We hire out gear at carp lakes all over the country, and I'm tired of buying radio-controlled bait boats that we can't mend. I want our own. It takes 1 kg of damp groundbait and a baited rig out from the bank and drops the lot in one go when the angler says so. It must never drop it by itself, and if the signal goes it should stop. We need about 1,000 a year, and I'd like each to cost us no more than £300 to build, sonar included.

It has to run for two hours on a charge at about 40 W. Our charging cabinets take 11.1 V packs, so use those, and let people swap one on the bank without tools. Loaded, it should make at least 0.8 m/s and still answer at 300 m. The racks in our vans give each boat 900 x 300 x 250 mm. Keep it under 5 kg empty, because people carry it one-handed, sometimes still loaded. It must take the sonar kit we already stock: a transmitter of 72 x 56 x 22 mm and a transducer on a 12 mm threaded stem. The handsets are 2.4 GHz.

Expect rain, weed, gravel banks and customers who bump into things. Weed and loose line shouldn't get at the propeller easily, and the boat gets put down on stones all day. Half of the fishing is at night, so it needs a light ahead and something to find it by. If one gets swamped I want it floating, not on the bottom. We pay for every repair, so our people at the lakes should be able to change whatever wears or breaks with a screwdriver and hex keys.

# The design

**What the brief asks of the structure**

- Lifting: 5 kg of boat and 1 kg of bait give 60 N on the handle.
- Dropping: in a hopper filled loosely to its rim, the bait's centre lies 66 mm ahead of a hinge at the stern. Bait takes 0.65 N m and the empty hopper about 0.10, so 0.75 N m starts the tip.
- Bumps: I take 5 g, which is 38 N on a 0.78 kg battery.
- Snags: the loaded boat may hang on one screw of its propeller guard, 60 N.

**Layout**

1. *One hull, one propeller, one rudder.* Two hulls inside 300 mm would each be about 100 mm wide. Battery and control box could not lie side by side, and there would be two motors and two shaft seals to maintain. A single hull 800 long and 260 over its flange fits the rack.

2. *The bait tips off the stern.* Doors through the bottom, as large as the hopper's floor (108 x 193 mm), would either flood the well above them, which costs about 0.9 litre of buoyancy at 45 mm draught, or need seals under water. A hopper on deck avoids both. Its weight sits far aft, so the battery goes forward.

3. *Springs tip it; a servo only releases it.* A standard servo peaks at 0.5 N m, short of 0.75. Two torsion springs of 1.9 mm wire, 9 mm mean diameter and about 15 working turns, wound 100 degrees, give 2 x 190,000 x 13.0 / (64 x 9 x 15.3) x 1.75 = 0.98 N m. The angler winds them by pressing the hopper shut.

**Keeping the bait aboard, then letting it go**

4. *Latch.* A 5 mm stainless pin with a 4 mm nose enters the hopper's front wall, 118 mm from the hinge. The empty hopper pulls hardest on it: 0.88 / 0.118 = 7.5 N. Return spring (8 N withdrawn) and friction (about 2.5 N) ask for some 11 N plus O-ring drag; the servo gives 0.3 / 0.019 = 16 N. The pin stays shut without power.

5. *Open stop.* The empty hopper arrives with about 0.8 J. Acetal hinge blocks land on two rubber buffers, at an estimated 300 N each. The blocks run 103 mm ahead of the rod, so their screws, 79 mm apart, spread the blow over the hopper's floor.

6. *Hinge.* A 5 mm stainless rod lies in hooks of a stainless bracket, locked by flanged bushes and clips. Four screws release the bracket, which also covers a 50 x 32 opening over the tiller.

**Drive and steering**

7. *Direct drive.* A 550-size motor gives 0.045 N m at 5,000 rpm. A 40 mm propeller at that speed takes roughly 0.02 N m (torque coefficient 0.03). Its 34 mm pitch gives 2.8 m/s before slip. A gearbox would only add wear. The coupling carries 0.3 N m against a motor peak of 0.15.

8. *The stern tube lines up the motor.* Formed shells vary, so a turned housing slides on the tube and centres the motor. The chassis follows, and its four pads set in gap-filling glue where they land. The shaft runs in bronze sleeves in grease, behind a lip seal.

9. *Rudder.* The jet puts about 500 x 2.8² x 0.00139 x 1.2 = 6.5 N on the blade. Even going astern, with a 16 mm lever, that is 0.10 N m against the servo's 0.3, through equal 18 mm arms. The stock's sleeve ends above the estimated loaded waterline. An 8 mm doubler backs the thin roof under its nut.

10. *Guard.* An aluminium cage with 5 mm slots encloses propeller and rudder below and beside. Open astern, it would admit line and fingers, so a grille with 7 mm slots, bent up from its floor, closes it. The slots lie across, so that the jet can still leave sideways, but the metal between them stands in about a third of it. The boat stands on it and on the keel. The transducer sits in a 6 mm pocket, about 4 mm off flat ground. It stands 4.5 mm below the keel, where stones will strike it, so it needs a pocket deeper than 10.5 mm or runners beside it.

**Shells, handle and battery**

11. *Thermoformed ABS.* At 1,000 a year, an injection tool for an 800 mm hull weighs on a £300 boat, and laminating glass fibre costs hand time on each. Hollow forming tools hold the outer faces, so the hull's fittings are placed from them. Walls average 2.2 to 2.3 mm.

12. *Screws that let no water in.* Guard, strut, hinge bracket and torch screw into inserts that end blind in ABS blocks bonded inside. A nut under the deck would need a spanner to free the torch.

13. *Handle and hatch.* A TPU strap slides under two caps. Two thumb screws pass through caps and hatch into nuts in the keeper and the latch frame, both under the deck rim, so the lift goes into the deck.

14. *Battery.* The 11.1 V, 10 Ah pack lies on a tray sloping 25 degrees up toward the 160 x 100 hatch opening, so it draws out by its loop. Strap and plug open by hand.

**Electrics**

15. The board sits in a bought IP65 box, wired and shut on the bench. Its leads end in different kinds of plug. Motor leads run to port, sonar and antenna leads to starboard, and clips hold the leads that cross the boat out of the battery's way. Resettable fuses protect 10 A overall and 0.5 A for lamp and sonar. A deck toggle is the stop.

16. Torch, red lamp, toggle, folding antenna, servos, motor, coupling and propeller are bought, so spares are ordinary stock.

**Making**

- Hull, deck, hatch: formed, routed and drilled in jigs; hull and deck flanges skimmed for glue.
- Hopper, caps, strap, hinge blocks: injection moulded with draft; latch hole and hinge bores drilled afterwards.
- Chassis, tray, latch frame, keeper, guard: 5052 aluminium, laser-cut; all but the flat keeper are bent.
- Hinge bracket and rudder blade: laser-cut stainless; the bracket is bent.
- Sleeves, gland, housing, latch barrel, latch pin, hinge rod, propeller shaft and rudder stock: turned. Stern tube: sawn and reamed.
- Shaft strut: laser-cut brass, bent. Tiller: milled. Steering link: bent wire. Springs: coiled. Control board: etched and populated.
- Backings, pads and floats: sawn. Battery mat and keeper seals: die-cut.

**Assembly**

1. Bond backings into the hull, set inserts, fit stern tube and rudder sleeve.
2. Build the chassis with motor, housing, tray and steering servo; slide it on to the tube; let the pads set.
3. Fit transducer, box, receiver, transmitter and foam; then shaft, rudder and guard.
4. Build the deck. The hopper goes in tipped 70 degrees with slack springs; swinging it shut winds them.
5. Bond the deck on, join its plug and the antenna lead through the hatch, fit battery and hatch, and test in a tank.

**Service**

Propeller, guard and hopper come off from outside. Box, receiver and transmitter sit on hook-and-loop pads.

**Check against the brief**

- 1 kg of damp bait and a rig: to be tested with trial fills, before the hopper's mould is cut. With a rim 30 mm lower the hopper would hold 0.94 litre, and the bait would have to pack to about 1.1 kg/litre. Loose bait is lighter than that. I take it at 0.75 kg/litre and the rig at 0.05 litre, which makes 1 / 0.75 + 0.05 = 1.38 litres; the hopper holds about 1.44 to its sloping rim. Packed bait would weigh 1.6 kg there, and slack springs tip (0.83 - 0.10) / 0.65 = 1.12 kg at most. So a step round the inside, at 0.91 litre, shows where packed bait reaches 1 kg.
- Drop only on command: the latch holds without power; bumps to be tested.
- Drop the lot: to be tested with sticky bait. Springs coiled 15 degrees slack give only 0.83 N m for the 0.75. A rig with a 0.1 kg lead asks for 0.07 more, which leaves almost nothing for friction. The springs need thicker wire, with latch and open stop worked out again, and the rig must be aboard in the trial.
- Stop on lost signal: to be tested with the board's software.
- Two hours at 40 W: met by calculation, 111 Wh / 40 W = 2.8 h.
- 0.8 m/s loaded and 300 m range: to be tested.
- Rack: met, 800 x 260 x 216 mm with the antenna folded.
- Under 5 kg: met on a 3.7 kg budget; with all leads it may reach about 4.2 kg.
- Carried loaded, or hung on one guard screw: not shown. Strap, caps, deck rim and insert must be worked out at 60 N.
- Sonar kit: met for the sizes given, with the transmitter drawn at 72 x 56 x 22 mm and a 12.5 mm hole for the stem. The transducer's head is drawn 9 mm deep; its true size, which sets the pocket's, must be asked of the buyer.
- 2.4 GHz handset: the band fits; whether the receiver pairs with it must be asked of the buyer.
- Battery without tools: met, by two thumb screws, a strap and a plug. Whether its size and XT60 socket suit the charging cabinets is a question for the buyer too.
- Rain, bumps, weed, line and stones: missed for the transducer, which needs shelter from stones; the rest is to be tested. What the grille costs in speed and in steering must be tested too, since it stands in the jet that the rudder turns.
- Night: the torch lights the way ahead, but not for two hours: 3 x 1.5 V x 1.2 Ah = 5.4 Wh at most in its AAA cells, 1.8 h at 3 W. It must run off the boat's battery. Missed for the red lamp from astern: its top is 172 mm up, behind a hatch of 182 and a hopper of 216, so the angler loses it as the boat leaves him. Before release it must stand on a stalk above the hopper's rim, where the rack leaves 34 mm.
- Afloat when swamped: to be tested; the foam is 1.8 litres.
- Field repair: met for guard, hopper and torch. Missed for the propeller, rudder sleeve, antenna socket and lamp, whose nuts need spanners, and for the shaft's bearings, which are bonded in. The deck is bonded too, so changing motor, shaft seal, servos or box through the hatch must be tried. Before release the missed parts must be held so that a screwdriver and hex keys free them, and so must the deck if the trial fails.
- £300: not costed; parts, sonar, tooling and labour must be priced before release. Formed shells, one drive motor, springs in place of a tipping motor, and bought fittings serve it.

Weak spots: the hopper opens undamped, so hands and face must stay clear. A damper on the hinge must slow it, yet let sticky bait drop. Bait pressed down above the step may be too heavy to tip; the new springs must be worked out for its 1.6 kg. Loaded, the stern sits low, with an estimated 7 mm between water and the top of the rudder sleeve. Bait packed to the hopper's rim would be 0.6 kg too much, lower the stern by more than 10 mm and put that top under water, where only grease and an O-ring keep the lake out. The sleeve must be longer, or sealed at its top too.

The model that follows has neither the damper, whose torque has to be worked out against the springs' margin, nor the fastenings and bearings that a screwdriver and hex keys free, nor the higher red lamp. Nor does it show the stronger springs, the torch's supply, the transducer's shelter or the rudder's better seal. All these hold up its release.

design.py (build123d, millimetres) builds the pieces and their assembly, and ends with product, the parts list, where each made piece names the folder of its shop programs. Its other words: bodies: what moves as one, the first standing still; joins: how the copies of a body hold; joints: a tree, each at 0 in the pose drawn; after: joints that move first; holds_by: the pair that keeps a setting, or hand, or load; stops: copies that meet at the end of a range; loops: pins that close a linkage; followers: pushed along until they touch; springs: their two ends; cables: drawn only; order: each copy with the way it comes from, and how far; show: about six seconds of the product at work; in_place: wound, tied or threaded where it sits; carries: the load of its use; yearly: how many are made in a year; spec: the ratings, loads, sizes and flows of such a product; turn: leaves its place by turning; drives: what moves each axis; tools: tool points with their payload; balances: it walks, flies, swims or balances. Part 1 of 4:

FILE: design.py
"""Radio-controlled bait boat. x runs forward from the stern, y to port, z up; sizes in z are from the seam of hull and deck."""

import functools
import math

from build123d import *


sin, cos, tan = (lambda a, f=f: f(math.radians(a)) for f in (math.sin, math.cos, math.tan))
BASE, TOP = (Align.CENTER, Align.CENTER, Align.MIN), (Align.CENTER, Align.CENTER, Align.MAX)

# ---- Hull, deck and hatch: ABS sheet, formed in hollow tools
LENGTH = 800
SEAM = 116  # height of the seam above the underside of the weed guard
HULL_WALL, DECK_WALL, HATCH_WALL = 2.2, 2.2, 2.3  # means as formed; the hull's bottom comes out thinner, and no fit is taken from its inner face
BOND = 0.1  # glue line under bonded pieces
SEAL_T, SQUEEZE = 1, 0.2  # the rubber washers as fitted, and what they have given
FLANGE_PLAN = [(0, 120), (110, 128), (270, 130), (430, 126), (560, 114), (660, 92), (735, 62), (780, 28)]  # x, half width
FLANGE_T, FLANGE_CORNER, BOW_CORNER = 1.5, 12, 14
STATIONS = range(5, 796, 10)
TRANSOM_X, TRANSOM_RAKE, TRANSOM_R = 12, 4, 6
KEEL, KEEL_FLAT, DEADRISE = -90, 38, 15
TUNNEL = 28  # height of the propeller tunnel
# x, chine y and z, flare of the side, keel z, half width of the keel's flat
HULL_ROWS = [(0, 98, KEEL + 60 * tan(DEADRISE), 0.16, KEEL, KEEL_FLAT), (130, 104, KEEL + 66 * tan(DEADRISE), 0.18, KEEL, KEEL_FLAT), (270, 105, -71, 0.2, KEEL, KEEL_FLAT),
             (430, 97, -66, 0.27, KEEL, KEEL_FLAT), (490, 90, -62, 0.33, KEEL, 36), (570, 76, -55, 0.46, -82, 18), (630, 59, -50, 0.59, -72, 10),
             (690, 36, -46, 0.73, -60, 6), (735, 11, -44, 0.86, -50, 3), (765, 7, -20, 1.0, -25, 2), (795, 7, 14, 1.0, 9, 2)]
TUNNEL_ROWS = [(0, TUNNEL), (110, TUNNEL), (130, 24), (205, 3), (225, 0), (795, 0)]  # x, height
POCKET, POCKET_DEPTH, POCKET_DRAFT = (62, 34), 6, 35  # in the keel: it keeps the transducer off the ground
CROWN = 39.5
# x, half width at the flange, height of the gunwale, half width and height of the crown's edge, its step, half width and height of the crown's flat
DECK_ROWS = [(0, 109, 15, 70, 39, 4.5, 60, CROWN), (110, 117, 15, 75, CROWN, 4.5, 66, CROWN), (270, 119, 15, 78, CROWN, 4.5, 68, CROWN),
             (390, 117, 14, 77, CROWN, 4.5, 68, CROWN), (450, 114, 13, 76, 38, 4.5, 67, CROWN), (500, 110, 12, 72, 34, 4, 38, 37),
             (560, 103, 11, 64, 28.5, 3, 28, 32), (660, 80, 10, 42, 19, 1.5, 17, 21), (735, 49, 9, 22, 11.5, 0.5, 9, 12.5),
             (765, 28, 7.5, 13, 8.7, 0.3, 6, 9.3), (780, 16, 5.5, 7, 6.3, 0.2, 3, 6.7), (795, 11, -4, 5, -3.4, 0.2, 2, -3.2)]
PLATFORM = [(14, 23), (142, 16.5)]  # x, z: the low deck under the hopper
STEP_RAKE, DECK_EDGE_R = 20, 3
WELL_HALF, WELL_Z, WELL_END, WELL_DRAFT = 58, 6.5, 128, 10  # channel for the hinge and its blocks, open astern
SERVICE_X, SERVICE_OPENING, COVER_SEAL = 48, (50, 32, 6), (5, 1.5)  # the opening over the tiller, which the hinge bracket covers, and its foam
OVAL_X, OVAL_Z, OVAL_SIZE, OVAL_SLOPE, OVAL_EDGE_R = 704, 16, (43, 28), (30, 49), 4
HATCH_X, HATCH_HALF, HATCH_Z, HATCH_TOP = (152, 398), 71, 40, 66
HATCH_BOW, HATCH_RAKE, HATCH_DRAFT, HATCH_CORNER, HATCH_EDGE_R = 11, 47, 7, 7, 4.5
HATCH_FLAT, HATCH_CAMBER_R = 18, 190
HANDLE_X = 276
GASKET, COAMING_GAP = (5, 3, 4), 6  # width, squeezed and free height of the foam seal; the coaming's set-back
OPENING = (160, 100, 12)  # length, width, corner radius
INSERT_D, INSERT_HEAD, INSERT_LENGTH = 4, (6.5, 1), 5.7  # headed M3 heat-set inserts, sunk through a shell into its backing; the length is under the head
BACKING_W, BACKING_T, BACKING_HOLE = 16, 8, 4.8  # ABS flat bar, bonded inside the shells; the inserts' holes end blind in it, so that no water passes them

# ---- Handle: a flexible strap whose ends slide under two caps; a thumb screw through each cap holds the hatch
STRAP_W, STRAP_T, STRAP_RISE, STRAP_SPAN, STRAP_END = 21, 4, 12.5, 73, 88.8
STRAP_SLIDE = 7  # each end draws out so far, and the strap rises to 27 over a hand's width
CAP_X, CAP_SIZE, CAP_H, CAP_WALL = 86, (32, 27), 9.5, 1.8  # CAP_X and the two screws: from the handle's middle
CAP_STEPS = [(0, 3, 0), (3, 6.2, 0.4), (6.2, CAP_H, 0.8)]  # from and to what height, and how far set in
CAP_SCREW_X, KNOB_X = 74.5, 93
CAP_BOSSES = [(CAP_SCREW_X, 5.8), (KNOB_X, 7.6)]  # place and diameter
KEEPER_SIZE, KEEPER_SCREW_Y = (14, 34), 11.5
KEEPER_Z = HATCH_TOP - HATCH_WALL - GASKET[1] - DECK_WALL

# ---- Hopper and its hinge
HOPPER_FLOOR, HOPPER_RIM, HOPPER_WALL = 24.5, 100, 2.2
HOPPER_AFT, HOPPER_FRONT, HOPPER_HALF = 34, 142, 96.5  # at the floor
HOPPER_RAKE, HOPPER_FRONT_DRAFT, HOPPER_DRAFT = 34, 5, 2
HOPPER_SLOPE = [(80, HOPPER_RIM), (13, 51)]  # the sides fall toward the lip
FILL_STEP = (68, 0.3)  # height and width of the step inside, which shows where packed bait reaches 1 kg
HOPPER_EAR = [(21, 33.5), (27, 37)]
HINGE_X, HINGE_Z, HINGE_ROD_D = 24, 17, 5
HOPPER_TIP = 90  # degrees
# The blocks run on under the floor nearly to the hopper's front wall, and so take the blow of the open stop off the floor.
BLOCK_Y, BLOCK_W, BLOCK_END, BLOCK_WALL, BLOCK_SCREWS = 39, 14, 103, 2.2, (19, 98)  # ends and screws: ahead of the rod
HEEL, HEEL_LEAN = (10, 20), 0.6  # the blocks' stop face runs between these heights above the rod, and leans so far for the mould
BRACKET_T, BRACKET_R, BRACKET_HALF = 2, 2, 47  # BRACKET_HALF: between the ears
EAR_R, EAR_BACK = 8, 4  # how far an ear reaches above and ahead of the rod, and how far aft of it its top starts to fall
BRACKET_SIDE = (7, 9)  # heights, aft and forward, of the flanges that run on from the ears and carry the blow of the open stop to the screws
EAR_MOUTH, MOUTH_RISE, HOOK_IN = 5.4, 20, 70  # each ear is a hook, whose mouth rises forward; the rod goes in with the hopper tipped by HOOK_IN degrees
BUSH_D, BUSH_FLANGE, BUSH_LENGTH = 7, (11, 1), 4  # flanged plain bearings 5 x 7 x 4, too wide for the mouths, lock the rod in the hooks
BRACKET_X, TAIL_NOTCH = (3, 86), (14, 28)  # its ends; the x and the half width of the notch between its two tails
BRACKET_Z = WELL_Z + INSERT_HEAD[1]
BAR_X, BAR_Y, BAR_INSERTS = (20, 124), 37, (36, 79)  # two backing bars run under the well from end to end, and take the bracket's screws
BRACKET_SCREWS = [(x, side * BAR_Y) for x in BAR_INSERTS for side in (-1, 1)]
CLIP_GROOVE_D, CLIP_T = 4, 0.7  # DIN 6799 size 4
CLIP_Y = BRACKET_HALF + BRACKET_T + BUSH_FLANGE[1] + 0.2
ROD_HALF = CLIP_Y + 2.5
# The two springs throw the hopper with its bait, and are still wound at the open stop.
COIL_WIRE, COIL_R, COIL_PITCH, COIL_TURNS, COIL_LEG, COIL_PRELOAD = 1.9, 4.5, 2, 14, 36, 100
COIL_Y = (-30.5, 1.5)
BUFFER_AT, TAIL_BUFFER_AT, BUFFER = (126, 72), (9.5, 38), (12, 6)  # the shut stop under the hopper, the open stop on the bracket

# ---- Hopper latch; the pin and its O-ring are smeared with silicone grease
LATCH_Z, LATCH_TRAVEL = 30.5, 6
LATCH_TIP, LATCH_NOSE, LATCH_D, LATCH_LENGTH = 139, (4, 7), 5, 31  # the nose: diameter and length
STRIKER_W, STRIKER_Z, STRIKER_ANGLE, STRIKER_TIP = 8, (18.2, 27.6), 23, 1.5  # the hopper's ramp that pushes the pin back; the angle is from upright
LATCH_GROOVE = (11, 1.4, 3.35)  # from the tip, width, diameter: for an O-ring 3.2 x 1
CROSS_PIN_X, CROSS_PIN, CROSS_PIN_SWELL = 165, (2, 12), 2.1  # the swell: over its grooves
BARREL_X, BARREL_D, BARREL_DEPTH = (145, 195), 8, 41
BARREL_VENT = (38, 5)  # its middle, from the mouth, and its length: by the spring's seat, where the pin never covers it
LATCH_SPRING = (4.6, 0.5, 12, 22)  # outside diameter, wire, active coils, free length
LATCH_SERVO, LATCH_HORN_START, LATCH_HORN_SWING = (163.6, -19, 9), 99, 18
FRAME_AFT, FRAME_Y = 149, (-62, 17)

# ---- Deck fittings
LAMP_AT, ANTENNA_AT, TOGGLE_AT = (427, -56), (430, -29), (429, 56)
LAMP_D, SMA_D, TOGGLE_D = 12, 6.35, 12  # their threads: M12, SMA 1/4-36, M12
KNUCKLE_Z, WHIP_LENGTH, WHIP_LEAN = 40, 244, 4.5
TOGGLE_THROW = 22
TORCH_X, TORCH_PLATE = 505, (6.5, 3, 90)  # its arched plate: height of the crown, thickness, radius
TORCH_SEAT = 6.1  # the spot face for the washer under its screw
TORCH_PIVOT, TORCH_AXIS_Z, TORCH_SIZE = (28, 10.5), 27, (56, 42)
TORCH_NECK_X, ZOOM_D, ZOOM_LENGTH = 59, 25, 27

# ---- Shaft line; s runs forward along the shaft from the propeller's middle
HUB, SHAFT_ANGLE, SHAFT_D, RUNNING_PLAY = (72, 0, -88), 10, 4, 0.05
PROPELLER_D, PROPELLER_PITCH = 40, 34
SHAFT_S, SHAFT_THREAD = (-4, 175.5), 16
SHAFT_END = (3.15, 8.5, 1.5)  # diameter and length of its forward end, and the cone behind that, which leads it through the seal
SLEEVE_FLANGE, SLEEVE_LENGTH = (7.8, 2), 13
TUBE_D, TUBE_WALL, TUBE_S = 8, 1, (14.2, 157)
TUBE_SEAT = (6.2, 14)  # diameter and depth, reamed in each end
LOG_S, LOG_R, LOG_DRAFT = (40, 120), 11, 10
LOG_WALL = 2.5  # the sheet meets the shaft log early, and stays thicker there
GLAND_FLANGE, GLAND_THREAD = (18, 3), (12, 1, 11)  # the stern gland's flange; its thread: diameter, pitch, length
NIPPLE_S, NIPPLE_THREAD = 140, 5
TUBE_HOLES = [(NIPPLE_S, 2.5, 1), (32, 1.5, -1)]  # s, diameter and side: the grease goes in by one, and what is spare leaves outside the hull by the other
HOUSING_D, HOUSING_FLANGE = 19, (32, 4)
LIP_SEAL_S, LIP_SEAL = 159.3, (12, 6)  # a radial shaft seal 4 x 12 x 6
COUPLING_S, COUPLING_SIZE = 167, (12, 18.5)
MOTOR_S, MOTOR_SIZE, MOTOR_BOSS, MOTOR_SCREWS = 191, (36, 57), (13, 4.5), 25  # the face of a 550-size motor
STRUT_T, STRUT_X, STRUT_FOOT, STRUT_SCREWS = 1.5, (89, 111), 17, [(94.5, 11), (105.5, 11)]
GUARD_T, GUARD_X, GUARD_HALF, GUARD_FOOT, GUARD_RAMP = 1.5, (16, 130), 54, 72, 14  # GUARD_X: the aft end of its sides, and where its ramp starts
GUARD_SCREWS = [(x, side * 65) for x in (36, 122) for side in (-1, 1)]
GUARD_SLOTS, GUARD_ROWS = (5, 42, 8.5), (11, 2)  # width, length and pitch; how many across the floor and the ramp, and in each side
GRILLE_Z, GRILLE_SLOT, GRILLE_GRID = -89, (22, 7, 1), (25, 9, 4, 5)  # the grille astern: the middle of its slots; their length, height and corners; their pitches and numbers
ROOF = KEEL + TUNNEL

# ---- Steering
RUDDER_X, RUDDER_SWING, STOCK_D = 43, 35, 5
RUDDER_FLANGE, RUDDER_THREAD, RUDDER_TOP = (17, 2.5), (10, 1, 19), -12.2  # the sleeve ends above the loaded waterline
RUDDER_HOLE = RUDDER_THREAD[0] + 0.2
DOUBLER_X, DOUBLER_W, DOUBLER_Z = (25, 112), 35, ROOF + HULL_WALL + BOND  # on the tunnel's roof, under the sleeve's nut and behind the strut's screws
SEAL_POCKET = (7.5, 1.8)  # diameter and depth, for an O-ring 5 x 1.5
SLEEVE_Z = ROOF - SEAL_T  # the flange's face, on its washer under the hull
BLADE_X, BLADE_Z, BLADE_T, STOCK_SLIT = (-24, 11), (-111, SLEEVE_Z - RUDDER_FLANGE[1] - 1.2), 1.2, 24
TILLER_HUB, ARM, ARM_T = (12, 8), 18, 2.5
TILLER_Z = RUDDER_TOP + 0.2
LINK_D, LINK_R, LINK_LEG = 3, 4.5, 11
STEERING_SERVO = (236, 56)
LINK_ANGLE = math.degrees(math.atan2(STEERING_SERVO[1], STEERING_SERVO[0] - RUDDER_X))
LINK_LENGTH = math.hypot(STEERING_SERVO[1], STEERING_SERVO[0] - RUDDER_X)
TILLER_SCREW_WAY = (cos(LINK_ANGLE), -sin(LINK_ANGLE), 0)
SERVO_BODY, SERVO_HOLES, SERVO_OFFSET, HORN_Z = (40.5, 20), (48, 10), 10.25, 14  # the face of a standard servo

# ---- Chassis and what it carries
SHEET_T, SHEET_R = 2, 2
FLOOR_Z, SHELF_Z = -78, -32  # the floor's underside, the shelves' top
CHASSIS_X, CHASSIS_HALF, SHELF_END, SHELF_HALF = (270, 484), 37, 408, 100
CHANNEL_Y = -7  # the channel and the battery lie to starboard, and so balance the control box and the steering
FENCE_Z, TAB_HALF, STOP_X, STOP_Z = -50, 22, 488, 8
SERVO_SHELF = (212, 41, 72)  # its aft end, and its inner and outer edge
PADS = [(x, y) for x in (276, 464) for y in (-20, 20)]
PAD_SIZE = (25, 12, 9.7)  # a bed of gap-filling methacrylate under each pad takes up whatever the formed wall leaves
PILOT, CLEAR = 2.3, 3.2  # holes for 2.9 mm tapping screws and for M3
BATTERY_SIZE, MAT_T = (120, 70, 45), 3
BATTERY_FOOT, BATTERY_SLOPE = (442, -71.6), 25  # x and z of its lowest edge; it slopes up toward the hatch opening
BATTERY_SOCKET, PULL_LOOP = (18, 30), (-14, 27)  # across and up on its aft end
TRAY_PLAY, TRAY_STOP, TRAY_LIP, TRAY_HALF = 0.5, 22, 7, 32  # room at each end of the pack; heights of the forward stop and the aft lip, and their half width
TRAY_CHEEK, TRAY_SCREWS, TRAY_WINDOW = (44, 86, 16), ((52, 78), 10.5), (62, 110, 44)  # along the tray from the pack's foot, then depth or width
BELT_AT, BELT_W, BELT_T, BELT_WAIST = 103, 20, 1.2, 29  # the battery strap lies in a waist of the tray
TRANSDUCER_X, STEM_D, TRANSDUCER_PAD = 346, 12, (1.8, 1.5)  # the pad: free and squeezed
NUT_WINDOW = (48, 44)  # in the chassis, round the transducer's nut
HOOK_PAD, BOX_PADS = (40, 20, 2.5), (-32, 32)  # hook-and-loop pads, both halves; the two under the box
UNIT_Z = SHELF_Z + HOOK_PAD[2]
SONAR_AT, SONAR_SIZE = (318, -73), (72, 56, 22)
RECEIVER_AT, RECEIVER_SIZE = (382, -72), (26, 42, 13)
BOX_AT, BOX_SIZE, BOX_WALL, BOX_CORNER = (348, 71.5), (120, 65, 45), 2, 4
LID_H, LID_GASKET, LID_POST = 10, (1.25, 1), 9.6  # the gasket: free and squeezed
LID_SCREWS = [(x, y) for x in (-56, 56) for y in (-28.5, 28.5)]
GLANDS, GLAND_Z = [(-1, -11.5), (-1, 11.5), (1, 11.5)], 23  # the end of the box that each M16 gland is in, and its y
GLAND_REACH, GLAND_HOLES = (8, 25), 4.2  # how far it stands in and out from the box's face; the pitch of the four holes in its insert
WIRE_D, CORE_D = 3, 1.2  # power wires and sheathed signal cables; the cores of the servos' and the lamp's own leads
BOARD_SIZE, BOARD_Z = (102, 58, 1.6), 10
BOARD_SCREWS = [(x, y) for x in (-46.5, 46.5) for y in (-24.5, 24.5)]
PLUG_Y = -19
PLUG_H, PLUG_PITCH, WIRE_PITCH = 10, 2.5, 6
# x on the board and poles of each JST XH socket; x of each pair of soldered power wires
PLUGS = {"steering": (-24.5, 3), "latch": (-13, 3), "receiver": (-1.5, 3), "sonar": (9, 2), "lamp": (18, 2)}
WIRES = {"motor": -36, "toggle": 27.5, "battery": 38.5}
# The plugs outside the box: the middle of the face that each sticks on by, and its size
DECK_PLUG, SERVO_PLUG = ((320, 60), (40, 18, 12)), ((320, 80), (30, 9, 4))
MOTOR_PLUG = ((296, -42), (24, 10, 5.2))  # x and z on the chassis's port wall
CLIP_SIZE, CLIP_WALL = (10, 12), 1.2
BOW_FOAM, BOW_FOAM_TAPER, BOW_FOAM_Z = (170, 132, 55), 14.5, -45  # length, mean width, height
SIDE_FOAM, SIDE_FOAM_AT = (76, 34, 55), (170, 65)
SHELF_FOAM, SHELF_FOAM_AT = (116, 43, 30), (338, 70)


# ================================================================ Shells
def fair(rows, x):
    """The row at x, on curves that pass through the given rows and never overshoot them."""
    steps = [b[0] - a[0] for a, b in zip(rows, rows[1:])]
    rates = [[(v - u) / h for u, v in zip(a, b)] for a, b, h in zip(rows, rows[1:], steps)]
    slopes = [rates[0], *([2 * p * q / (p + q) if p * q > 0 else 0 for p, q in zip(a, b)] for a, b in zip(rates, rates[1:])), rates[-1]]
    k = sum(x > row[0] for row in rows[1:-1])
    t, h = (x - rows[k][0]) / steps[k], steps[k]
    return [(1 + 2 * t) * (1 - t) ** 2 * a + t * (1 - t) ** 2 * h * p + t * t * (3 - 2 * t) * b + t * t * (t - 1) * h * q
            for a, b, p, q in zip(rows[k], rows[k + 1], slopes[k], slopes[k + 1])][1:]


def hull_corners(x):
    """Half a section of the hull, from above the seam to the tunnel's roof: y, z and the length of the blend at each corner."""
    y, z, flare, keel, flat = fair(HULL_ROWS, x)
    tunnel, = fair(TUNNEL_ROWS, x)
    return [(y + flare * (30 - z), 30, 0), (y, z, 16), (flat, keel, 9), (0.72 * flat, keel + tunnel, 8)]


def deck_corners(x):
    """Half a section of the deck, from under the seam to the crown."""
    side, gunwale, edge, edge_z, step, flat, top = fair(DECK_ROWS, x)
    return [(side + 3, -12, 0), (side - gunwale / 5, gunwale, 8), (edge + step + 0.5, edge_z - step, 4), (edge, edge_z, 4), (flat, top, (edge - flat) / 1.5)]


def blends(corners, x):
    """The two ends of a whole section, and for each corner the start of its blend, the corner and the blend's end."""
    half = corners(x)
    points = [(Vector(x, y, z), size) for y, z, size in half] + [(Vector(x, -y, z), size) for y, z, size in half[::-1]]
    toward = lambda a, b, size: a + (b - a) * (0.45 * size / ((0.45 * (b - a).length) ** 4 + size ** 4) ** 0.25)
    return points[0][0], points[-1][0], [(toward(b, a, size), b, toward(b, c, size)) for (a, _), (b, size), (c, _) in zip(points, points[1:], points[2:])]


def section(corners, x, wall):
    """The section at x, set in by wall along the skin's normal; the first and the last stay square to x."""
    (first, last, here), (*_, aft), (*_, ahead) = (blends(corners, x + dx) for dx in (0, -2, 2))
    inward, curves = wall if first.Z > 0 else -wall, []
    for (a, b, c), before, after in zip(here, aft, ahead):
        n, m = (b - a).cross(after[0] - before[0]).normalized(), (c - b).cross(after[2] - before[2]).normalized()
        moves = [v * inward for v in (n, (n + m) / (1 + n.dot(m)), m)]
        curves.append([p + (Vector(0, v.Y, v.Z) if x in (STATIONS[0], STATIONS[-1]) else v) for p, v in zip((a, b, c), moves)])
    move = curves[0][0] - here[0][0]
    path = [[first + move], *curves, [last + Vector(move.X, -move.Y, move.Z)]]
    edges = [edge for a, b in zip(path, path[1:]) for edge in (Edge.make_line(a[-1], b[0]), *([Edge.make_bezier(*b)] if len(b) > 1 else []))]
    return Wire([*edges, Edge.make_line(path[-1][0], path[0][0])])


def skin(corners, wall):
    """One smooth solid from the stern to the bow."""
    return Solid.make_loft([section(corners, x, wall) for x in STATIONS])


def on_plane(edges, plane):
    return edges.filter_by(lambda e: all(abs(plane.to_local_coords(e @ t).Z) < 1e-3 for t in (0, 0.5, 1)))


def flange_outline():
    with BuildSketch() as plan:
        with BuildLine():
            side = Spline(*FLANGE_PLAN, (LENGTH + 3, 0))
            mirror(side, about=Plane.XZ)
            Line(FLANGE_PLAN[0], (0, -FLANGE_PLAN[0][1]))
        make_face()
        fillet(plan.vertices().group_by(Axis.X)[-1], BOW_CORNER)
        fillet(plan.vertices().group_by(Axis.X)[0], FLANGE_CORNER)
    return plan.sketch


SHAFT = Location(Plane(HUB, x_dir=(0, 1, 0), z_dir=(cos(SHAFT_ANGLE), 0, sin(SHAFT_ANGLE))))


def shaft_log(wall):
    """A groove in the tunnel's roof, whose end wall stands square to the stern tube."""
    r = LOG_R + wall
    with BuildPart() as log:
        with BuildSketch(Plane(SHAFT).offset(LOG_S[0])):
            with BuildLine():
                a, b = (r * cos(LOG_DRAFT), r * sin(LOG_DRAFT)), (r / cos(LOG_DRAFT) + 30 * tan(LOG_DRAFT), -30)
                ThreePointArc(a, (0, r), (-a[0], a[1]))
                Polyline((-a[0], a[1]), (-b[0], b[1]), b, a)
            make_face()
        extrude(amount=LOG_S[1] - LOG_S[0] + wall)
        fillet(on_plane(log.edges(), Plane(SHAFT).offset(LOG_S[1] + wall)).sort_by(Axis.Z)[1:], 2 + wall)
    return log.part


def keel_pocket(wall):
    """The transducer's pocket, as the water fills it or as it stands up inside the hull."""
    with BuildPart() as pocket:
        with BuildSketch(Plane((TRANSDUCER_X, 0, KEEL + POCKET_DEPTH + wall))):
            SlotOverall(*(size + 2 * wall * tan(45 - POCKET_DRAFT / 2) for size in POCKET))
        extrude(amount=-2 * POCKET_DEPTH, taper=-POCKET_DRAFT)
        fillet(pocket.edges().group_by(Axis.Z)[-1], 3 + wall)
    return pocket.part


@functools.cache
def hull_form(wall):
    """The hull's outside (wall 0) or the room in it, up to a little above the seam."""
    transom = Plane((TRANSOM_X, 0, 0), z_dir=(cos(TRANSOM_RAKE), 0, sin(TRANSOM_RAKE))).offset(wall)
    with BuildPart() as form:
        add(skin(hull_corners, wall))
        split(bisect_by=transom)
        split(bisect_by=Plane.XY.offset(1 + wall), keep=Keep.BOTTOM)
        fillet(on_plane(form.edges(), transom).filter_by(lambda e: e.center().Z < 0), TRANSOM_R - wall)
        add([shaft_log(LOG_WALL if wall else 0), keel_pocket(wall)], mode=Mode.SUBTRACT)
    return form.part


def hatch_form(side, top, corner, edge, bottom):
    """The hatch's shape, set in by so much at its sides and its top; it gives the deck's coaming too."""
    with BuildPart() as form:
        for z in (bottom, HATCH_TOP + 1):
            lean = (z - HATCH_Z) * tan(HATCH_DRAFT) + side / cos(HATCH_DRAFT)
            aft, half = HATCH_X[0] + lean, HATCH_HALF - lean
            front = HATCH_X[1] + HATCH_BOW - (z - HATCH_Z) * tan(HATCH_RAKE) - side / cos(HATCH_RAKE)
            ends = front - HATCH_BOW * (half / HATCH_HALF) ** 2
            with BuildSketch(Plane.XY.offset(z)) as plan:
                with BuildLine():
                    Polyline((ends, half), (aft, half), (aft, -half), (ends, -half))
                    ThreePointArc((ends, -half), (front, 0), (ends, half))
                make_face()
                fillet(plan.vertices(), corner)
        loft()
        with BuildSketch(Plane.YZ):
            with Locations((0, HATCH_TOP - HATCH_CAMBER_R)):
                SlotCenterToCenter(2 * HATCH_FLAT, 2 * (HATCH_CAMBER_R - top))
        extrude(amount=LENGTH, mode=Mode.INTERSECT)
        fillet(form.edges().filter_by(lambda e: e.bounding_box().min.Z > HATCH_Z + 5 and not (e.geom_type == GeomType.LINE and abs(e.center().Y) < 20 and e.length > 100)), edge)
    return form.part


def coaming_form(wall):
    return hatch_form(COAMING_GAP + wall, HATCH_WALL + GASKET[1] + wall, HATCH_CORNER + 2 - wall, DECK_EDGE_R + 0.5 - wall, CROWN - 5)


def oval_pad(wall, way):
    """The oval pad on the foredeck is level: sunk at its aft end (way 1) and raised at its front (-1)."""
    with BuildPart() as pad:
        for rise in (0, 8):
            with BuildSketch(Plane((OVAL_X, 0, OVAL_Z - wall + way * rise))):
                Ellipse(*(size + rise / tan(slope) + way * wall * tan(slope / 2) for size, slope in zip(OVAL_SIZE, OVAL_SLOPE)))
        loft()
        fillet(on_plane(pad.edges(), Plane.XY.offset(OVAL_Z - wall)), OVAL_EDGE_R + way * wall)
    return pad.part


@functools.cache
def deck_form(wall):
    """The deck's outside (wall 0) or the room under it, down to a little under the seam."""
    (aft_x, aft_z), (step_x, step_z) = PLATFORM
    with BuildSketch(Plane.XZ) as profile:
        Polygon((TRANSOM_X - 2 + wall, -20), (LENGTH, -20), (LENGTH, step_z + 40), (step_x + 40 * tan(STEP_RAKE) + wall / cos(STEP_RAKE), step_z + 40),
                (step_x + wall * 0.63, step_z - wall * 1.03), (aft_x + wall * 0.9, aft_z - wall * 1.05), align=None)
        corners = profile.vertices().filter_by(lambda v: 0 < v.Y < CROWN).sort_by(Axis.X)
        fillet(corners[0], 7 - wall)
        fillet(corners[1], 3 + wall)
    with BuildPart() as well:
        with BuildSketch(Plane.XY.offset(WELL_Z - wall)):
            RectangleRounded(2 * WELL_END + 1.7 * wall, 2 * WELL_HALF + 1.7 * wall, 12 + wall)
        extrude(amount=30, taper=-WELL_DRAFT)
        fillet(well.edges().group_by(Axis.Z)[0], 2 + 0.6 * wall)
    with BuildPart() as form:
        add(skin(deck_corners, wall))
        split(bisect_by=Plane.XY.offset(-1 - wall))
        extrude(profile.sketch, amount=150, both=True, mode=Mode.INTERSECT)
        if not wall:
            fillet(form.edges(Select.NEW).filter_by_position(Axis.Z, 0, CROWN + 1), DECK_EDGE_R)
        add(well.part, mode=Mode.SUBTRACT)
        if not wall:
            fillet(form.edges(Select.NEW), DECK_EDGE_R)
        add(coaming_form(wall))
        fillet(form.edges(Select.NEW), 2 + 0.6 * wall)
        add(oval_pad(wall, 1), mode=Mode.SUBTRACT)
        add(oval_pad(wall, -1))
    return form.part


def formed_shell(outside, room, way):
    """A shell with its flange, above the seam (way 1) or under it (-1), sewn from its outer and its inner skin."""
    seam = Plane((0, 0, way * BOND / 2), z_dir=(0, 0, way))
    with BuildPart() as outer:
        add(outside)
        split(bisect_by=seam.offset(FLANGE_T))
        extrude(Pos(seam.origin) * flange_outline(), amount=FLANGE_T, dir=seam.z_dir)
    with BuildPart() as inner:
        add(room)
        split(bisect_by=seam)
    rim, mouth = (body.faces().sort_by(Axis(seam.origin, seam.z_dir))[0] for body in (outer, inner))
    return Solid(Shell([rim - mouth, *(outer.faces() - [rim]), *(inner.faces() - [mouth])]))


# Holes through the shells: where the drill enters, its direction and its diameter.
TORCH_Z = fair(DECK_ROWS, TORCH_X)[-1]
TORCH = Pos(TORCH_X, 0, TORCH_Z) * Rot(0, math.degrees(math.atan((fair(DECK_ROWS, TORCH_X - 12)[-1] - fair(DECK_ROWS, TORCH_X + 12)[-1]) / 24)), 0)
UP, DOWN = (0, 0, 1), (0, 0, -1)


def on_bottom(x, y):
    """A place on the hull's sloping bottom; its z points out of the hull."""
    return Pos(x, y, KEEL + (abs(y) - KEEL_FLAT) * tan(DEADRISE)) * Rot(180 + math.copysign(DEADRISE, y), 0, 0)


HULL_HOLES = [((RUDDER_X, 0, ROOF), UP, RUDDER_HOLE), ((TRANSDUCER_X, 0, KEEL + POCKET_DEPTH), UP, STEM_D + 0.5), *(((x, y, ROOF), UP, INSERT_D) for x, y in STRUT_SCREWS),
              *((tuple(on_bottom(*at).position), tuple(-Plane(on_bottom(*at)).z_dir), INSERT_D) for at in GUARD_SCREWS),
              (tuple((SHAFT * Pos(0, 0, LOG_S[1])).position), tuple(Plane(SHAFT).z_dir), GLAND_THREAD[0] + 0.2)]
KNOBS = [HANDLE_X - KNOB_X, HANDLE_X + KNOB_X]
KEEPER_SCREWS = [(x, y) for x in KNOBS for y in (-KEEPER_SCREW_Y, KEEPER_SCREW_Y)]
COAMING_Z = KEEPER_Z + DECK_WALL
DECK_HOLES = [((*LAMP_AT, CROWN), DOWN, LAMP_D + 0.2), ((*ANTENNA_AT, CROWN), DOWN, 6.5), ((*TOGGLE_AT, CROWN), DOWN, TOGGLE_D + 0.2),
              (tuple(TORCH.position), tuple(-Plane(TORCH).z_dir), INSERT_D), *(((x, y, WELL_Z), DOWN, INSERT_D) for x, y in BRACKET_SCREWS),
              *(((x, 0, COAMING_Z), DOWN, 5) for x in KNOBS), *(((x, y, COAMING_Z), DOWN, CLEAR + 0.2) for x, y in KEEPER_SCREWS),
              ((BARREL_X[0] + 2, 0, LATCH_Z), (1, 0, 0), BARREL_D + 0.3)]
HATCH_HOLES = [((HANDLE_X + side * x, 0, HATCH_TOP), DOWN, d) for side in (-1, 1) for x, d in ((CAP_SCREW_X, CLEAR + 0.2), (KNOB_X, 4.5))]


def drills(holes):
    return [Solid.make_cylinder(d / 2, 10, Plane(at, z_dir=way).offset(-4)) for at, way, d in holes]


def make_hull():
    with BuildPart() as hull:
        add(formed_shell(hull_form(0), hull_form(HULL_WALL), -1))
        add(drills(HULL_HOLES), mode=Mode.SUBTRACT)
    return hull.part


def make_deck():
    with BuildSketch(Plane((HANDLE_X, 0, CROWN + 8))) as opening:
        RectangleRounded(*OPENING)
    with BuildSketch(Plane((SERVICE_X, 0, WELL_Z))) as service:
        RectangleRounded(*SERVICE_OPENING)
    with BuildPart() as deck:
        add(formed_shell(deck_form(0), deck_form(DECK_WALL), 1))
        extrude(opening.sketch, amount=30, mode=Mode.SUBTRACT)
        extrude(service.sketch, amount=2 * DECK_WALL, both=True, mode=Mode.SUBTRACT)
        add(drills(DECK_HOLES), mode=Mode.SUBTRACT)
    return deck.part


def insert_holes(places):
    """Blind holes under z = 0, each with its drill's point."""
    r = INSERT_D / 2
    hole = turned([(0, 0), (r, 0), (r, -BACKING_HOLE), (0, -BACKING_HOLE - r / tan(59))])
    return [Pos(x, y) * hole for x, y in places]


def make_backing_block():
    # Behind each screw of the weed guard and behind the torch's; z = 0 is its bonded face
    holes = insert_holes([(0, 0)])
    with BuildPart() as block:
        Box(BACKING_W, BACKING_W, BACKING_T, align=TOP)
        add(holes, mode=Mode.SUBTRACT)
    return block.part


def make_backing_bar():
    # Under the hinge bracket; x is the boat's, and z = 0 is its bonded face
    holes = insert_holes([(x, 0) for x in BAR_INSERTS])
    with BuildPart() as bar:
        with Locations((sum(BAR_X) / 2, 0)):
            Box(BAR_X[1] - BAR_X[0], BACKING_W, BACKING_T, align=TOP)
        add(holes, mode=Mode.SUBTRACT)
    return bar.part


DOUBLER_INSERTS = [(x, -y) for x, y in STRUT_SCREWS]


def make_stern_doubler():
    # Spreads the rudder sleeve's bending to the tunnel's walls and the transom; it lies bonded face up, at z = 0
    holes = insert_holes(DOUBLER_INSERTS)
    with BuildPart() as doubler:
        with Locations((sum(DOUBLER_X) / 2, 0)):
            Box(DOUBLER_X[1] - DOUBLER_X[0], DOUBLER_W, BACKING_T, align=TOP)
        with Locations((RUDDER_X, 0)):
            Cylinder(RUDDER_HOLE / 2, BACKING_T, align=TOP, mode=Mode.SUBTRACT)
        add(holes, mode=Mode.SUBTRACT)
    return doubler.part


def make_hatch():
    with BuildPart() as hatch:
        add(hatch_form(0, 0, HATCH_CORNER, HATCH_EDGE_R, HATCH_Z))
        add(hatch_form(HATCH_WALL, HATCH_WALL, HATCH_CORNER - HATCH_WALL, HATCH_EDGE_R - HATCH_WALL, HATCH_Z - 1), mode=Mode.SUBTRACT)
        add(drills(HATCH_HOLES), mode=Mode.SUBTRACT)
    return hatch.part


# ================================================================ Handle
def strap_profile(under=False):
    """The strap seen from the side, or all that lies under it."""
    low = 0 if under else STRAP_T
    with BuildSketch(Plane.XZ) as profile:
        with BuildLine():
            reach = STRAP_END + 60 * under
            Line((-reach, 0), (-STRAP_SPAN, 0))
            ThreePointArc((-STRAP_SPAN, 0), (0, STRAP_RISE), (STRAP_SPAN, 0))
            Line((STRAP_SPAN, 0), (reach, 0))
            if under:
                Polyline((reach, 0), (reach, -60), (-reach, -60), (-reach, 0))
            else:
                Polyline((reach, 0), (reach - 0.1, low), (STRAP_SPAN + 0.7, low))
                ThreePointArc((STRAP_SPAN + 0.7, low), (0, STRAP_RISE + low), (-STRAP_SPAN - 0.7, low))
                Polyline((-STRAP_SPAN - 0.7, low), (0.1 - reach, low), (-reach, 0))
        make_face()
    return profile.sketch


def make_handle_strap():
    profile = strap_profile()
    with BuildSketch(Plane.YZ) as draft:
        Trapezoid(STRAP_W, 2 * STRAP_RISE, 89, align=(Align.CENTER, Align.MIN))
    with BuildPart() as strap:
        extrude(profile, amount=STRAP_W, both=True)
        extrude(draft.sketch, amount=STRAP_END, both=True, mode=Mode.INTERSECT)
        chamfer(strap.edges().filter_by(lambda e: abs(e.center().Y) > 5 and e.length > 10 and (e @ 0).Z > 1 and (e @ 1).Z > 1), 1.2)
        x, d = CAP_BOSSES[0]
        with BuildSketch():  # the slots that slide on the caps' bosses
            with GridLocations(2 * x + STRAP_SLIDE, 1, 2, 1):
                SlotCenterToCenter(STRAP_SLIDE, d + 0.4)
        extrude(amount=2 * STRAP_T, taper=-1, mode=Mode.SUBTRACT)
    return strap.part


def cap_room():
    """The hollow of a cap, with the window that the strap leaves by."""
    with BuildPart() as room:
        with BuildSketch():
            RectangleRounded(CAP_SIZE[0] - 2 * CAP_WALL - 0.4, CAP_SIZE[1] - 2 * CAP_WALL - 0.4, 1)
        extrude(amount=CAP_H - CAP_WALL, taper=2)
        fillet(room.edges().group_by(Axis.Z)[-1], 0.7)
        with BuildSketch(Plane.YZ.offset(-CAP_SIZE[0] / 2 - 3)):
            Trapezoid(STRAP_W + 1.2, STRAP_T + 1.6, 86, align=(Align.CENTER, Align.MIN))
        extrude(amount=8)
    return room.part


def make_handle_cap():
    """Its middle is the origin; the strap comes in from -x."""
    with BuildPart() as cap:
        for low, high, inset in CAP_STEPS:
            with BuildSketch(Plane.XY.offset(low)):
                RectangleRounded(CAP_SIZE[0] - 2 * inset, CAP_SIZE[1] - 2 * inset, 3 - inset)
            extrude(amount=high - low, taper=2)
        chamfer(cap.edges().group_by(Axis.Z)[-1], 1.2)
        add(cap_room(), mode=Mode.SUBTRACT)
        for x, d in CAP_BOSSES:
            with Locations((x - CAP_X, 0)):
                Cone(d / 2 - 0.1, d / 2 + 0.05, CAP_H - 1, align=BASE)
        fillet(cap.edges(Select.NEW), 0.5)
        for y in (-7, 7):  # ribs that keep the strap's end down as it slides
            with BuildSketch(Plane((-4, y, CAP_H - 1))):
                Rectangle(12, 1.2)
            extrude(amount=-(CAP_H - 1 - STRAP_T - 0.3), taper=1)
        with Locations((CAP_SCREW_X - CAP_X, 0)):
            Cone(PILOT / 2 + 0.05, PILOT / 2 - 0.05, CAP_H - 1.3, align=BASE, mode=Mode.SUBTRACT)
        with Locations((KNOB_X - CAP_X, 0)):
            Cone(2.35, 2.2, CAP_H, align=BASE, mode=Mode.SUBTRACT)
    return cap.part


def make_thumb_screw():
    with BuildPart() as screw:
        Cylinder(2, 25, align=TOP)
        Cylinder(4, 2.5, align=BASE)
        with BuildSketch(Plane.XY.offset(2.5)):
            Circle(7.5)
            with PolarLocations(7.9, 20):
                Circle(0.9, mode=Mode.SUBTRACT)
        extrude(amount=6)
        with Locations((0, 0, 8.5)):
            Cone(6.8, 5.8, 0.8, align=BASE)
    return screw.part


def make_hatch_seal():
    """Foam tape round the opening, drawn as thick as it is before the hatch squeezes it."""
    with BuildSketch(Plane.YZ) as camber:
        with Locations((0, HATCH_TOP - HATCH_CAMBER_R)):
            radius = HATCH_CAMBER_R - HATCH_WALL - GASKET[1]
            SlotCenterToCenter(2 * HATCH_FLAT, 2 * (radius + GASKET[2]))
            SlotCenterToCenter(2 * HATCH_FLAT, 2 * radius, mode=Mode.SUBTRACT)
    with BuildPart() as seal:
        with BuildSketch(Plane.XY.offset(CROWN)):
            RectangleRounded(OPENING[0] + 1 + 2 * GASKET[0], OPENING[1] + 1 + 2 * GASKET[0], OPENING[2] + GASKET[0])
            RectangleRounded(OPENING[0] + 1, OPENING[1] + 1, OPENING[2], mode=Mode.SUBTRACT)
        extrude(amount=30)
        extrude(camber.sketch, amount=OPENING[0], both=True, mode=Mode.INTERSECT)
    return seal.part


def make_cover_seal():
    # Foam tape round the opening over the tiller, drawn as thick as it is before the hinge bracket squeezes it
    (length, width, corner), (wide, thick) = SERVICE_OPENING, COVER_SEAL
    with BuildPart() as seal:
        with BuildSketch():
            RectangleRounded(length + 1 + 2 * wide, width + 1 + 2 * wide, corner + wide)
            RectangleRounded(length + 1, width + 1, corner, mode=Mode.SUBTRACT)
        extrude(amount=thick)
    return seal.part


def make_keeper_seal():
    # Foam round a thumb screw and the heads of its keeper's screws
    with BuildPart() as seal:
        with BuildSketch():
            RectangleRounded(KEEPER_SIZE[0] - 2, 2 * HATCH_FLAT, 2)
            Circle(2, mode=Mode.SUBTRACT)
            with Locations((0, -KEEPER_SCREW_Y), (0, KEEPER_SCREW_Y)):
                Circle(3, mode=Mode.SUBTRACT)
        extrude(amount=GASKET[2])
    return seal.part


# ================================================================ Hopper
def hopper_form(wall):
    """The hopper's outside (wall 0) or its room, up to above the rim."""
    with BuildPart() as form:
        for z in (HOPPER_FLOOR + wall, HOPPER_RIM + 2 + wall):
            rise = z - HOPPER_FLOOR
            aft, front = HOPPER_AFT - rise * tan(HOPPER_RAKE) + wall / cos(HOPPER_RAKE), HOPPER_FRONT + rise * tan(HOPPER_FRONT_DRAFT) - wall
            with BuildSketch(Plane(((aft + front) / 2, 0, z))):
                Rectangle(front - aft, 2 * (HOPPER_HALF + rise * tan(HOPPER_DRAFT) - wall))
        loft(ruled=True)
        edges = form.edges().filter_by(lambda e: e.center().Z < HOPPER_RIM)
        fillet(edges if wall else edges.filter_by(lambda e: e.center().X > HOPPER_AFT + 1), 3.2 - wall)
    return form.part


def above_hopper_rim():
    (x0, z0), (x1, z1) = HOPPER_SLOPE
    with BuildPart() as above:
        with BuildSketch(Plane.XZ):
            Polygon((-60, z1), (x1, z1), (x0, z0), (220, z0), (220, 140), (-60, 140), align=None)
        extrude(amount=170, both=True)
    return above.part


def above_fill_step():
    """The hopper's room is a little wider above the step, which so faces up and lets the mould's core draw out."""
    high, wide = FILL_STEP
    with BuildPart() as above:
        add(hopper_form(HOPPER_WALL - wide))
        split(bisect_by=Plane.XY.offset(high))
    return above.part


LATCH_HOLE = ((HOPPER_FRONT, 0, LATCH_Z + 0.5), (-1, 0, 0), 5)  # the hopper hangs on the underside of the latch pin
HOPPER_SCREWS = [(HINGE_X + x, side * BLOCK_Y) for x in BLOCK_SCREWS for side in (-1, 1)]


def hopper_striker():
    # A lug under the latch hole; its ramp meets the latch pin's tip and pushes it back as the hopper is pressed shut
    low, high = STRIKER_Z
    root = HOPPER_FRONT + (high - HOPPER_FLOOR) * tan(HOPPER_FRONT_DRAFT)
    tip = root - (high - low) * tan(STRIKER_ANGLE)
    with BuildPart() as striker:
        for z, aft, front, width in ((low, tip - STRIKER_TIP, tip, STRIKER_W - 0.4), (high, tip - STRIKER_TIP - 0.2, root, STRIKER_W)):
            with BuildSketch(Plane(((aft + front) / 2, 0, z))):
                Rectangle(front - aft, width)
        loft(ruled=True)
        fillet(striker.edges().group_by(Axis.Z)[0].filter_by(Axis.Y), 0.5)
    return striker.part


GATE_AT, GATE_LAND = (HOPPER_FRONT + (HOPPER_RIM - HOPPER_FLOOR) * tan(HOPPER_FRONT_DRAFT), 0, HOPPER_RIM), (14, 1.6)  # an upright land, on which the gate is cut flush


def hopper_moulding():
    with BuildPart() as hopper:
        add([hopper_form(0), hopper_striker()])
        with Locations(GATE_AT):
            Box(1, *GATE_LAND, align=(Align.MAX, Align.CENTER, Align.MAX))
        for side in (-1, 1):  # the sides run on past the lip as ears
            wall = Plane((0, side * HOPPER_HALF, HOPPER_FLOOR), x_dir=(1, 0, 0), z_dir=(0, -cos(HOPPER_DRAFT), side * sin(HOPPER_DRAFT)))
            with BuildSketch(wall):
                Polygon(*[(x, z - HOPPER_FLOOR) for x, z in (HOPPER_SLOPE[1], *HOPPER_EAR, (HOPPER_EAR[1][0], HOPPER_RIM))], align=None)
            extrude(amount=HOPPER_WALL, dir=(0, -side, 0))
        add(hopper_form(HOPPER_WALL), mode=Mode.SUBTRACT)
        add(above_fill_step(), mode=Mode.SUBTRACT)
        add(above_hopper_rim(), mode=Mode.SUBTRACT)
        add(drills([((x, y, HOPPER_FLOOR), UP, CLEAR + 0.2) for x, y in HOPPER_SCREWS]), mode=Mode.SUBTRACT)
    return hopper.part


def make_hopper():
    with BuildPart() as hopper:
        add(hopper_moulding())
        add(drills([LATCH_HOLE]), mode=Mode.SUBTRACT)
    return hopper.part


# ================================================================ Deck fittings, all bought
def turned(points):
    """A solid of revolution about z, from its outline as (radius, z)."""
    with BuildPart() as part:
        with BuildSketch(Plane.XZ):
            Polygon(*points, align=None)
        revolve()
    return part.part


def make_lamp_base():
    with BuildPart() as base:
        add(turned([(0, -14), (LAMP_D / 2, -14), (LAMP_D / 2, 0), (8.6, 0), (8.6, 0.8), (9.8, 0.8), (9.8, 2), (8.4, 2.4), (8, 4), (5, 4), (5, 7), (0, 7)]))
    return base.part


def make_lamp_lens():
    with BuildPart() as lens:
        add(turned([(0, 6), (5, 6), (5, 0), (7.3, 0), (7.3, 1.6), (6.6, 2), (6.3, 12), (0, 12)]))
        fillet(lens.edges().group_by(Axis.Z)[-1].filter_by(GeomType.CIRCLE), 5)
    return lens.part


def make_antenna_socket():
    """SMA bulkhead socket; the deck lies between its collar and the nut."""
    with BuildPart() as socket:
        with BuildSketch(Plane.XY.offset(-DECK_WALL - 1)):
            RegularPolygon(4, 6, major_radius=False)
        extrude(amount=-2)
        with Locations((0, 0, -DECK_WALL - 1)):
            Cylinder(SMA_D / 2, DECK_WALL + 1 + 15, align=BASE)
            Cylinder(2, 10, align=TOP)
    return socket.part


def make_antenna_nut():
    with BuildPart() as nut:
        add(turned([(SMA_D / 2, 0), (4.8, 0), (4.8, 1.2), (3.8, 1.2), (3.8, 7.5), (SMA_D / 2, 7.5)]))
        with BuildSketch(Plane.XY.offset(2.6)):
            RegularPolygon(5, 6, major_radius=False)
            Circle(SMA_D / 2, mode=Mode.SUBTRACT)
        extrude(amount=3)
    return nut.part


def make_antenna_base():
    """Knurled SMA coupling and the tongue of the knuckle; the origin is on the deck."""
    with BuildPart() as base:
        with BuildSketch(Plane.XY.offset(10)):
            Circle(5.6)
            with PolarLocations(5.7, 24):
                Circle(0.45, mode=Mode.SUBTRACT)
        extrude(amount=8)
        add(turned([(0, 18), (5.8, 18), (6.4, 19), (6.4, KNUCKLE_Z - 7), (0, KNUCKLE_Z - 7)]))
        with BuildSketch(Plane.XZ):
            with Locations((0, KNUCKLE_Z - 3)):
                SlotOverall(15, 9, rotation=90)
        extrude(amount=2, both=True)
        with Locations((0, 0, KNUCKLE_Z)):
            Cylinder(1.2, 12, rotation=(90, 0, 0))
        with Locations((0, 0, 10)):
            Cylinder(SMA_D / 2, 5, align=BASE, mode=Mode.SUBTRACT)
    return base.part


def make_antenna_whip():
    """The origin is the knuckle's pin."""
    with BuildPart() as whip:
        add(turned([(0, -6), (6.1, -6), (6.1, 42), (5.7, 43), (5.2, WHIP_LENGTH - 62), (3.2, WHIP_LENGTH - 36), (3, WHIP_LENGTH - 9), (3.5, WHIP_LENGTH - 8), (3.3, WHIP_LENGTH), (0, WHIP_LENGTH)]))
        fillet(whip.edges().group_by(Axis.Z)[-1].filter_by(GeomType.CIRCLE), 2)
        with Locations(*[(0, 0, z) for z in range(22, 34, 3)]):
            Torus(6.2, 0.5, mode=Mode.SUBTRACT)
        with BuildSketch(Plane.XZ):
            with Locations((0, -6)):
                Rectangle(16, 12)
            Circle(6.4, mode=Mode.SUBTRACT)
        extrude(amount=8, both=True, mode=Mode.SUBTRACT)
        Box(16, 4.1, 14, mode=Mode.SUBTRACT)
        Cylinder(1.17, 14, rotation=(90, 0, 0), mode=Mode.SUBTRACT)  # tight on its pin
    return whip.part


def make_toggle_switch():
    """The origin is on the deck; the body bears on a washer under it."""
    with BuildPart() as switch:
        with Locations((0, 0, -DECK_WALL - 1)):
            Box(29, 16, 18, align=TOP)
            Cylinder(TOGGLE_D / 2, DECK_WALL + 1 + 6, align=BASE)
        with Locations(*[(x, 0, -DECK_WALL - 19) for x in (-9, 9)]):
            Box(0.8, 6.3, 8, align=TOP)
        with Locations((0, 0, 4)):
            Sphere(4.05, mode=Mode.SUBTRACT)
    return switch.part


def make_toggle_lever():
    """The lever in its rubber sleeve; the origin is its pivot."""
    with BuildPart() as lever:
        Sphere(4)
        Cone(2.9, 3.3, 21.5, align=BASE)
        with Locations((0, 0, 21.5)):
            Sphere(3.3)
    return lever.part


def make_toggle_boot():
    """The boot's foot is the switch's nut."""
    with BuildPart() as boot:
        add(turned([(TOGGLE_D / 2, 0), (9.4, 0), (9.4, 4.4), (7.4, 5), (7, 7), (5.6, 7.4), (5, 5.6), (TOGGLE_D / 2, 5.4)]))
        fillet(boot.edges().filter_by(GeomType.CIRCLE).filter_by(lambda e: e.radius > 9), 1.2)
        for z, r in ((2.2, 9.5), (5.9, 7.4)):  # its moulded rings
            with Locations((0, 0, z)):
                Torus(r, 0.4, mode=Mode.SUBTRACT)
    return boot.part


def make_legend_plate():
    with BuildPart() as plate:
        with BuildSketch():
            RectangleRounded(30, 18, 1.5)
            Circle(TOGGLE_D / 2 + 0.1, mode=Mode.SUBTRACT)
        extrude(amount=0.6)
    return plate.part

def make_torch_bracket():
    """The head torch's arched plate with its pad, its strap slots and its hinge lug; the origin is on the deck, under the screw."""
    (x, z), (crown, thick, radius) = TORCH_PIVOT, TORCH_PLATE
    with BuildSketch(Plane.YZ) as arch, Locations((0, crown - radius)):
        Circle(radius)
        Circle(radius - thick, mode=Mode.SUBTRACT)
    with BuildPart() as bracket:
        with BuildSketch():
            with Locations((3, 0)):
                RectangleRounded(32, 42, 4)
                with Locations((0, -16.5), (0, 16.5)):
                    SlotOverall(24, 2.6, mode=Mode.SUBTRACT)
                with Locations((0, -19), (0, 19)):
                    Rectangle(2, 5, mode=Mode.SUBTRACT)
        extrude(amount=crown + 1)
        extrude(arch.sketch, amount=x, both=True, mode=Mode.INTERSECT)
        with Locations((3, 0)):
            Box(22, 28, crown - thick + 0.5, align=BASE)
        Cylinder(4.5, crown + 0.1, align=BASE)
        with Locations((0, 0, TORCH_SEAT)):
            Cylinder(3.7, thick, align=BASE, mode=Mode.SUBTRACT)
        with BuildSketch(Plane.XZ):
            Polygon((17, crown - thick), (x + 1, z - 3.3), (x - 2, z + 1), (17, crown - 1), align=None)
            with Locations((x, z)):
                Circle(3.5)
        extrude(amount=10, both=True)
        with Locations((x, 0, z)):
            Cylinder(1.5, 30, rotation=(90, 0, 0))
        Cylinder(CLEAR / 2, crown + 1, align=BASE, mode=Mode.SUBTRACT)
        Cylinder(INSERT_HEAD[0] / 2 + 0.2, INSERT_HEAD[1], align=BASE, mode=Mode.SUBTRACT)  # bored out for the insert's head
    return bracket.part


def torch_section(x, width, height, full, z):
    """A cushion-shaped outline across x; full is 2 for an ellipse and more for a squarer one."""
    points = [(x, math.copysign(abs(cos(a)) ** (2 / full), cos(a)) * width / 2, z + math.copysign(abs(sin(a)) ** (2 / full), sin(a)) * height / 2) for a in range(0, 360, 15)]
    return Face(Wire([Edge.make_spline(points, periodic=True)]))


def make_torch_body():
    (x, z), (width, height) = TORCH_PIVOT, TORCH_SIZE
    middle = TORCH_AXIS_Z - 2
    axis = Plane((0, 0, TORCH_AXIS_Z), x_dir=(0, 1, 0), z_dir=(1, 0, 0))
    with BuildPart() as body:
        loft([torch_section(x - 2, width - 3, height - 3, 3.6, middle), torch_section(x - 0.5, width, height, 3.6, middle), torch_section(x + 2, width, height, 3.6, middle)], ruled=True)
        loft([torch_section(x + 2, width - 1.2, height - 1.2, 3.6, middle), torch_section(x + 2.6, width - 1.2, height - 1.2, 3.6, middle)])
        loft([torch_section(x + dx, width - less, height - lower, full, middle + lift) for dx, less, lower, full, lift in
              ((2.6, 0, 0, 3.6, 0), (10, 0.4, 0.4, 3.6, 0), (16, 3, 2.4, 3.3, 0.2), (21, 12, 7, 2.7, 0.8), (25, 25, 13, 2.1, 2))])
        add(axis * turned([(0, x + 24), (15, x + 24), (14.6, x + 28), (13.6, TORCH_NECK_X - 0.3), (10, TORCH_NECK_X - 0.3), (10, TORCH_NECK_X + 14), (0, TORCH_NECK_X + 14)]))
        with BuildSketch(Plane((x + 11, 0, middle + height / 2 - 1.6))):  # the button in its groove, in a U-shaped field
            with Locations((-8, 0)):
                Ellipse(15, 12)
                Ellipse(14.4, 11.4, mode=Mode.SUBTRACT)
                Rectangle(20, 30, align=(Align.MAX, Align.CENTER), mode=Mode.SUBTRACT)
            Ellipse(5.6, 7.6)
        extrude(amount=3, mode=Mode.SUBTRACT)
        with BuildSketch(Plane((x + 11, 0, middle + height / 2 - 1.6))):
            Ellipse(4.8, 6.8)
        extrude(amount=2.2, taper=10)
        for side in (-1, 1):  # a round finger grip in each side, in a U-shaped field
            with BuildSketch(Plane((x + 9, side * (width / 2 - 1.6), middle), x_dir=(1, 0, 0), z_dir=(0, side, 0))):
                with Locations((-5, 0)):
                    SlotCenterToCenter(10, 18)
                    SlotCenterToCenter(10, 16.8, mode=Mode.SUBTRACT)
                with Locations((-7, 0)):
                    Rectangle(20, 20, align=(Align.MAX, Align.CENTER), mode=Mode.SUBTRACT)
                Circle(5.5)
                Circle(4.6, mode=Mode.SUBTRACT)
            extrude(amount=3, mode=Mode.SUBTRACT)
        for y in range(-16, 17, 4):  # a row of short flutes over the neck
            with Locations(Pos(x + 20, y, middle + height / 2 - 1.7 - abs(y / 10) ** 2.7) * Rot(0, 130, 0)):
                Cylinder(0.9, 7, mode=Mode.SUBTRACT)
        with Locations(*[(x + dx, side * y, TORCH_AXIS_Z + 3 * k) for dx, y in ((19, 24.6), (21, 22.4), (22.8, 19.9)) for side in (-1, 1) for k in (-1.5, -0.5, 0.5, 1.5)]):  # dimples beside it
            Sphere(0.9, mode=Mode.SUBTRACT)
        with BuildSketch(Plane.XZ):  # room for the bracket's lug
            with Locations((x - 2, z)):
                Rectangle(12, 18)
        extrude(amount=10.1, both=True, mode=Mode.SUBTRACT)
        with Locations((x, 0, z)):
            Cylinder(1.47, 31, rotation=(90, 0, 0), mode=Mode.SUBTRACT)  # tight on its pin
    return body.part


def make_torch_zoom():
    """The sliding barrel with its scalloped bezel, along z."""
    r = ZOOM_D / 2
    with BuildPart() as zoom:
        add(turned([(10.05, 0), (r - 1.2, 0), (r - 0.6, 0.6), (r - 0.6, 3), (r - 1, 3.3), (r - 0.6, 3.6), (r - 0.6, 8), (r - 1, 8.3), (r - 0.4, 8.8), (r, ZOOM_LENGTH - 7),
                    (r + 0.3, ZOOM_LENGTH - 6.5), (r + 0.3, ZOOM_LENGTH), (r - 1.5, ZOOM_LENGTH), (10.05, ZOOM_LENGTH - 5),
                    (10.05, ZOOM_LENGTH - 6), (10.8, ZOOM_LENGTH - 6), (10.8, ZOOM_LENGTH - 8), (10.05, ZOOM_LENGTH - 8)]))
        with Locations((0, 0, 5.8)), PolarLocations(r + 0.9, 12):  # dimples round the grip
            Sphere(2.2, mode=Mode.SUBTRACT)
        with Locations((0, 0, 10)), PolarLocations(r + 5.7, 6, start_angle=30):  # shallow flutes that run into the scallops
            Cylinder(6, ZOOM_LENGTH, align=BASE, mode=Mode.SUBTRACT)
        for turn in (0, 60, 120):
            with Locations(Pos(0, 0, ZOOM_LENGTH + 5.6) * Rot(0, 0, turn)):
                Cylinder(7, 30, rotation=(90, 0, 0), mode=Mode.SUBTRACT)
    return zoom.part


def make_torch_lens():
    with BuildPart() as lens:
        with BuildSketch(Plane.XZ):
            with BuildLine():
                Polyline((0, 6.5), (0, 0), (10.8, 0), (10.8, 2), (10, 2))
                RadiusArc((10, 2), (0, 6.5), -13.5)
            make_face()
        revolve()
    return lens.part


# ================================================================ Hopper hinge
def bent(points, thickness, radius, plane):
    """The section of a bent sheet, from the corners of its middle line."""
    with BuildSketch(plane) as profile:
        with BuildLine():
            FilletPolyline(*points, radius=radius + thickness / 2)
        trace(line_width=thickness)
    return profile.sketch


BLOCK_TOP = HOPPER_FLOOR - HINGE_Z
BLOCK_BORE, BLOCK_BOSS = HINGE_ROD_D + 0.2, (5.8, 9)


def block_back(wall=0):
    """The line on which a block lies against the hopper's floor and raked aft wall, or a line so far under it."""
    knee, rise = HOPPER_AFT - HINGE_X - wall * tan(45 - HOPPER_RAKE / 2), HEEL[1] - BLOCK_TOP
    return [(BLOCK_END + 60, BLOCK_TOP - wall), (knee, BLOCK_TOP - wall), (knee - rise * tan(HOPPER_RAKE), HEEL[1] - wall)]


BLOCK_HUB, HEEL_X = 5.5, BUFFER[1] - BLOCK_TOP
# The heel's face, and its way down to the hub
BLOCK_HEEL = [(HEEL_X + HEEL_LEAN, HEEL[1]), (HEEL_X, HEEL[0]), (-BLOCK_HUB * cos(45), BLOCK_HUB * sin(45))]
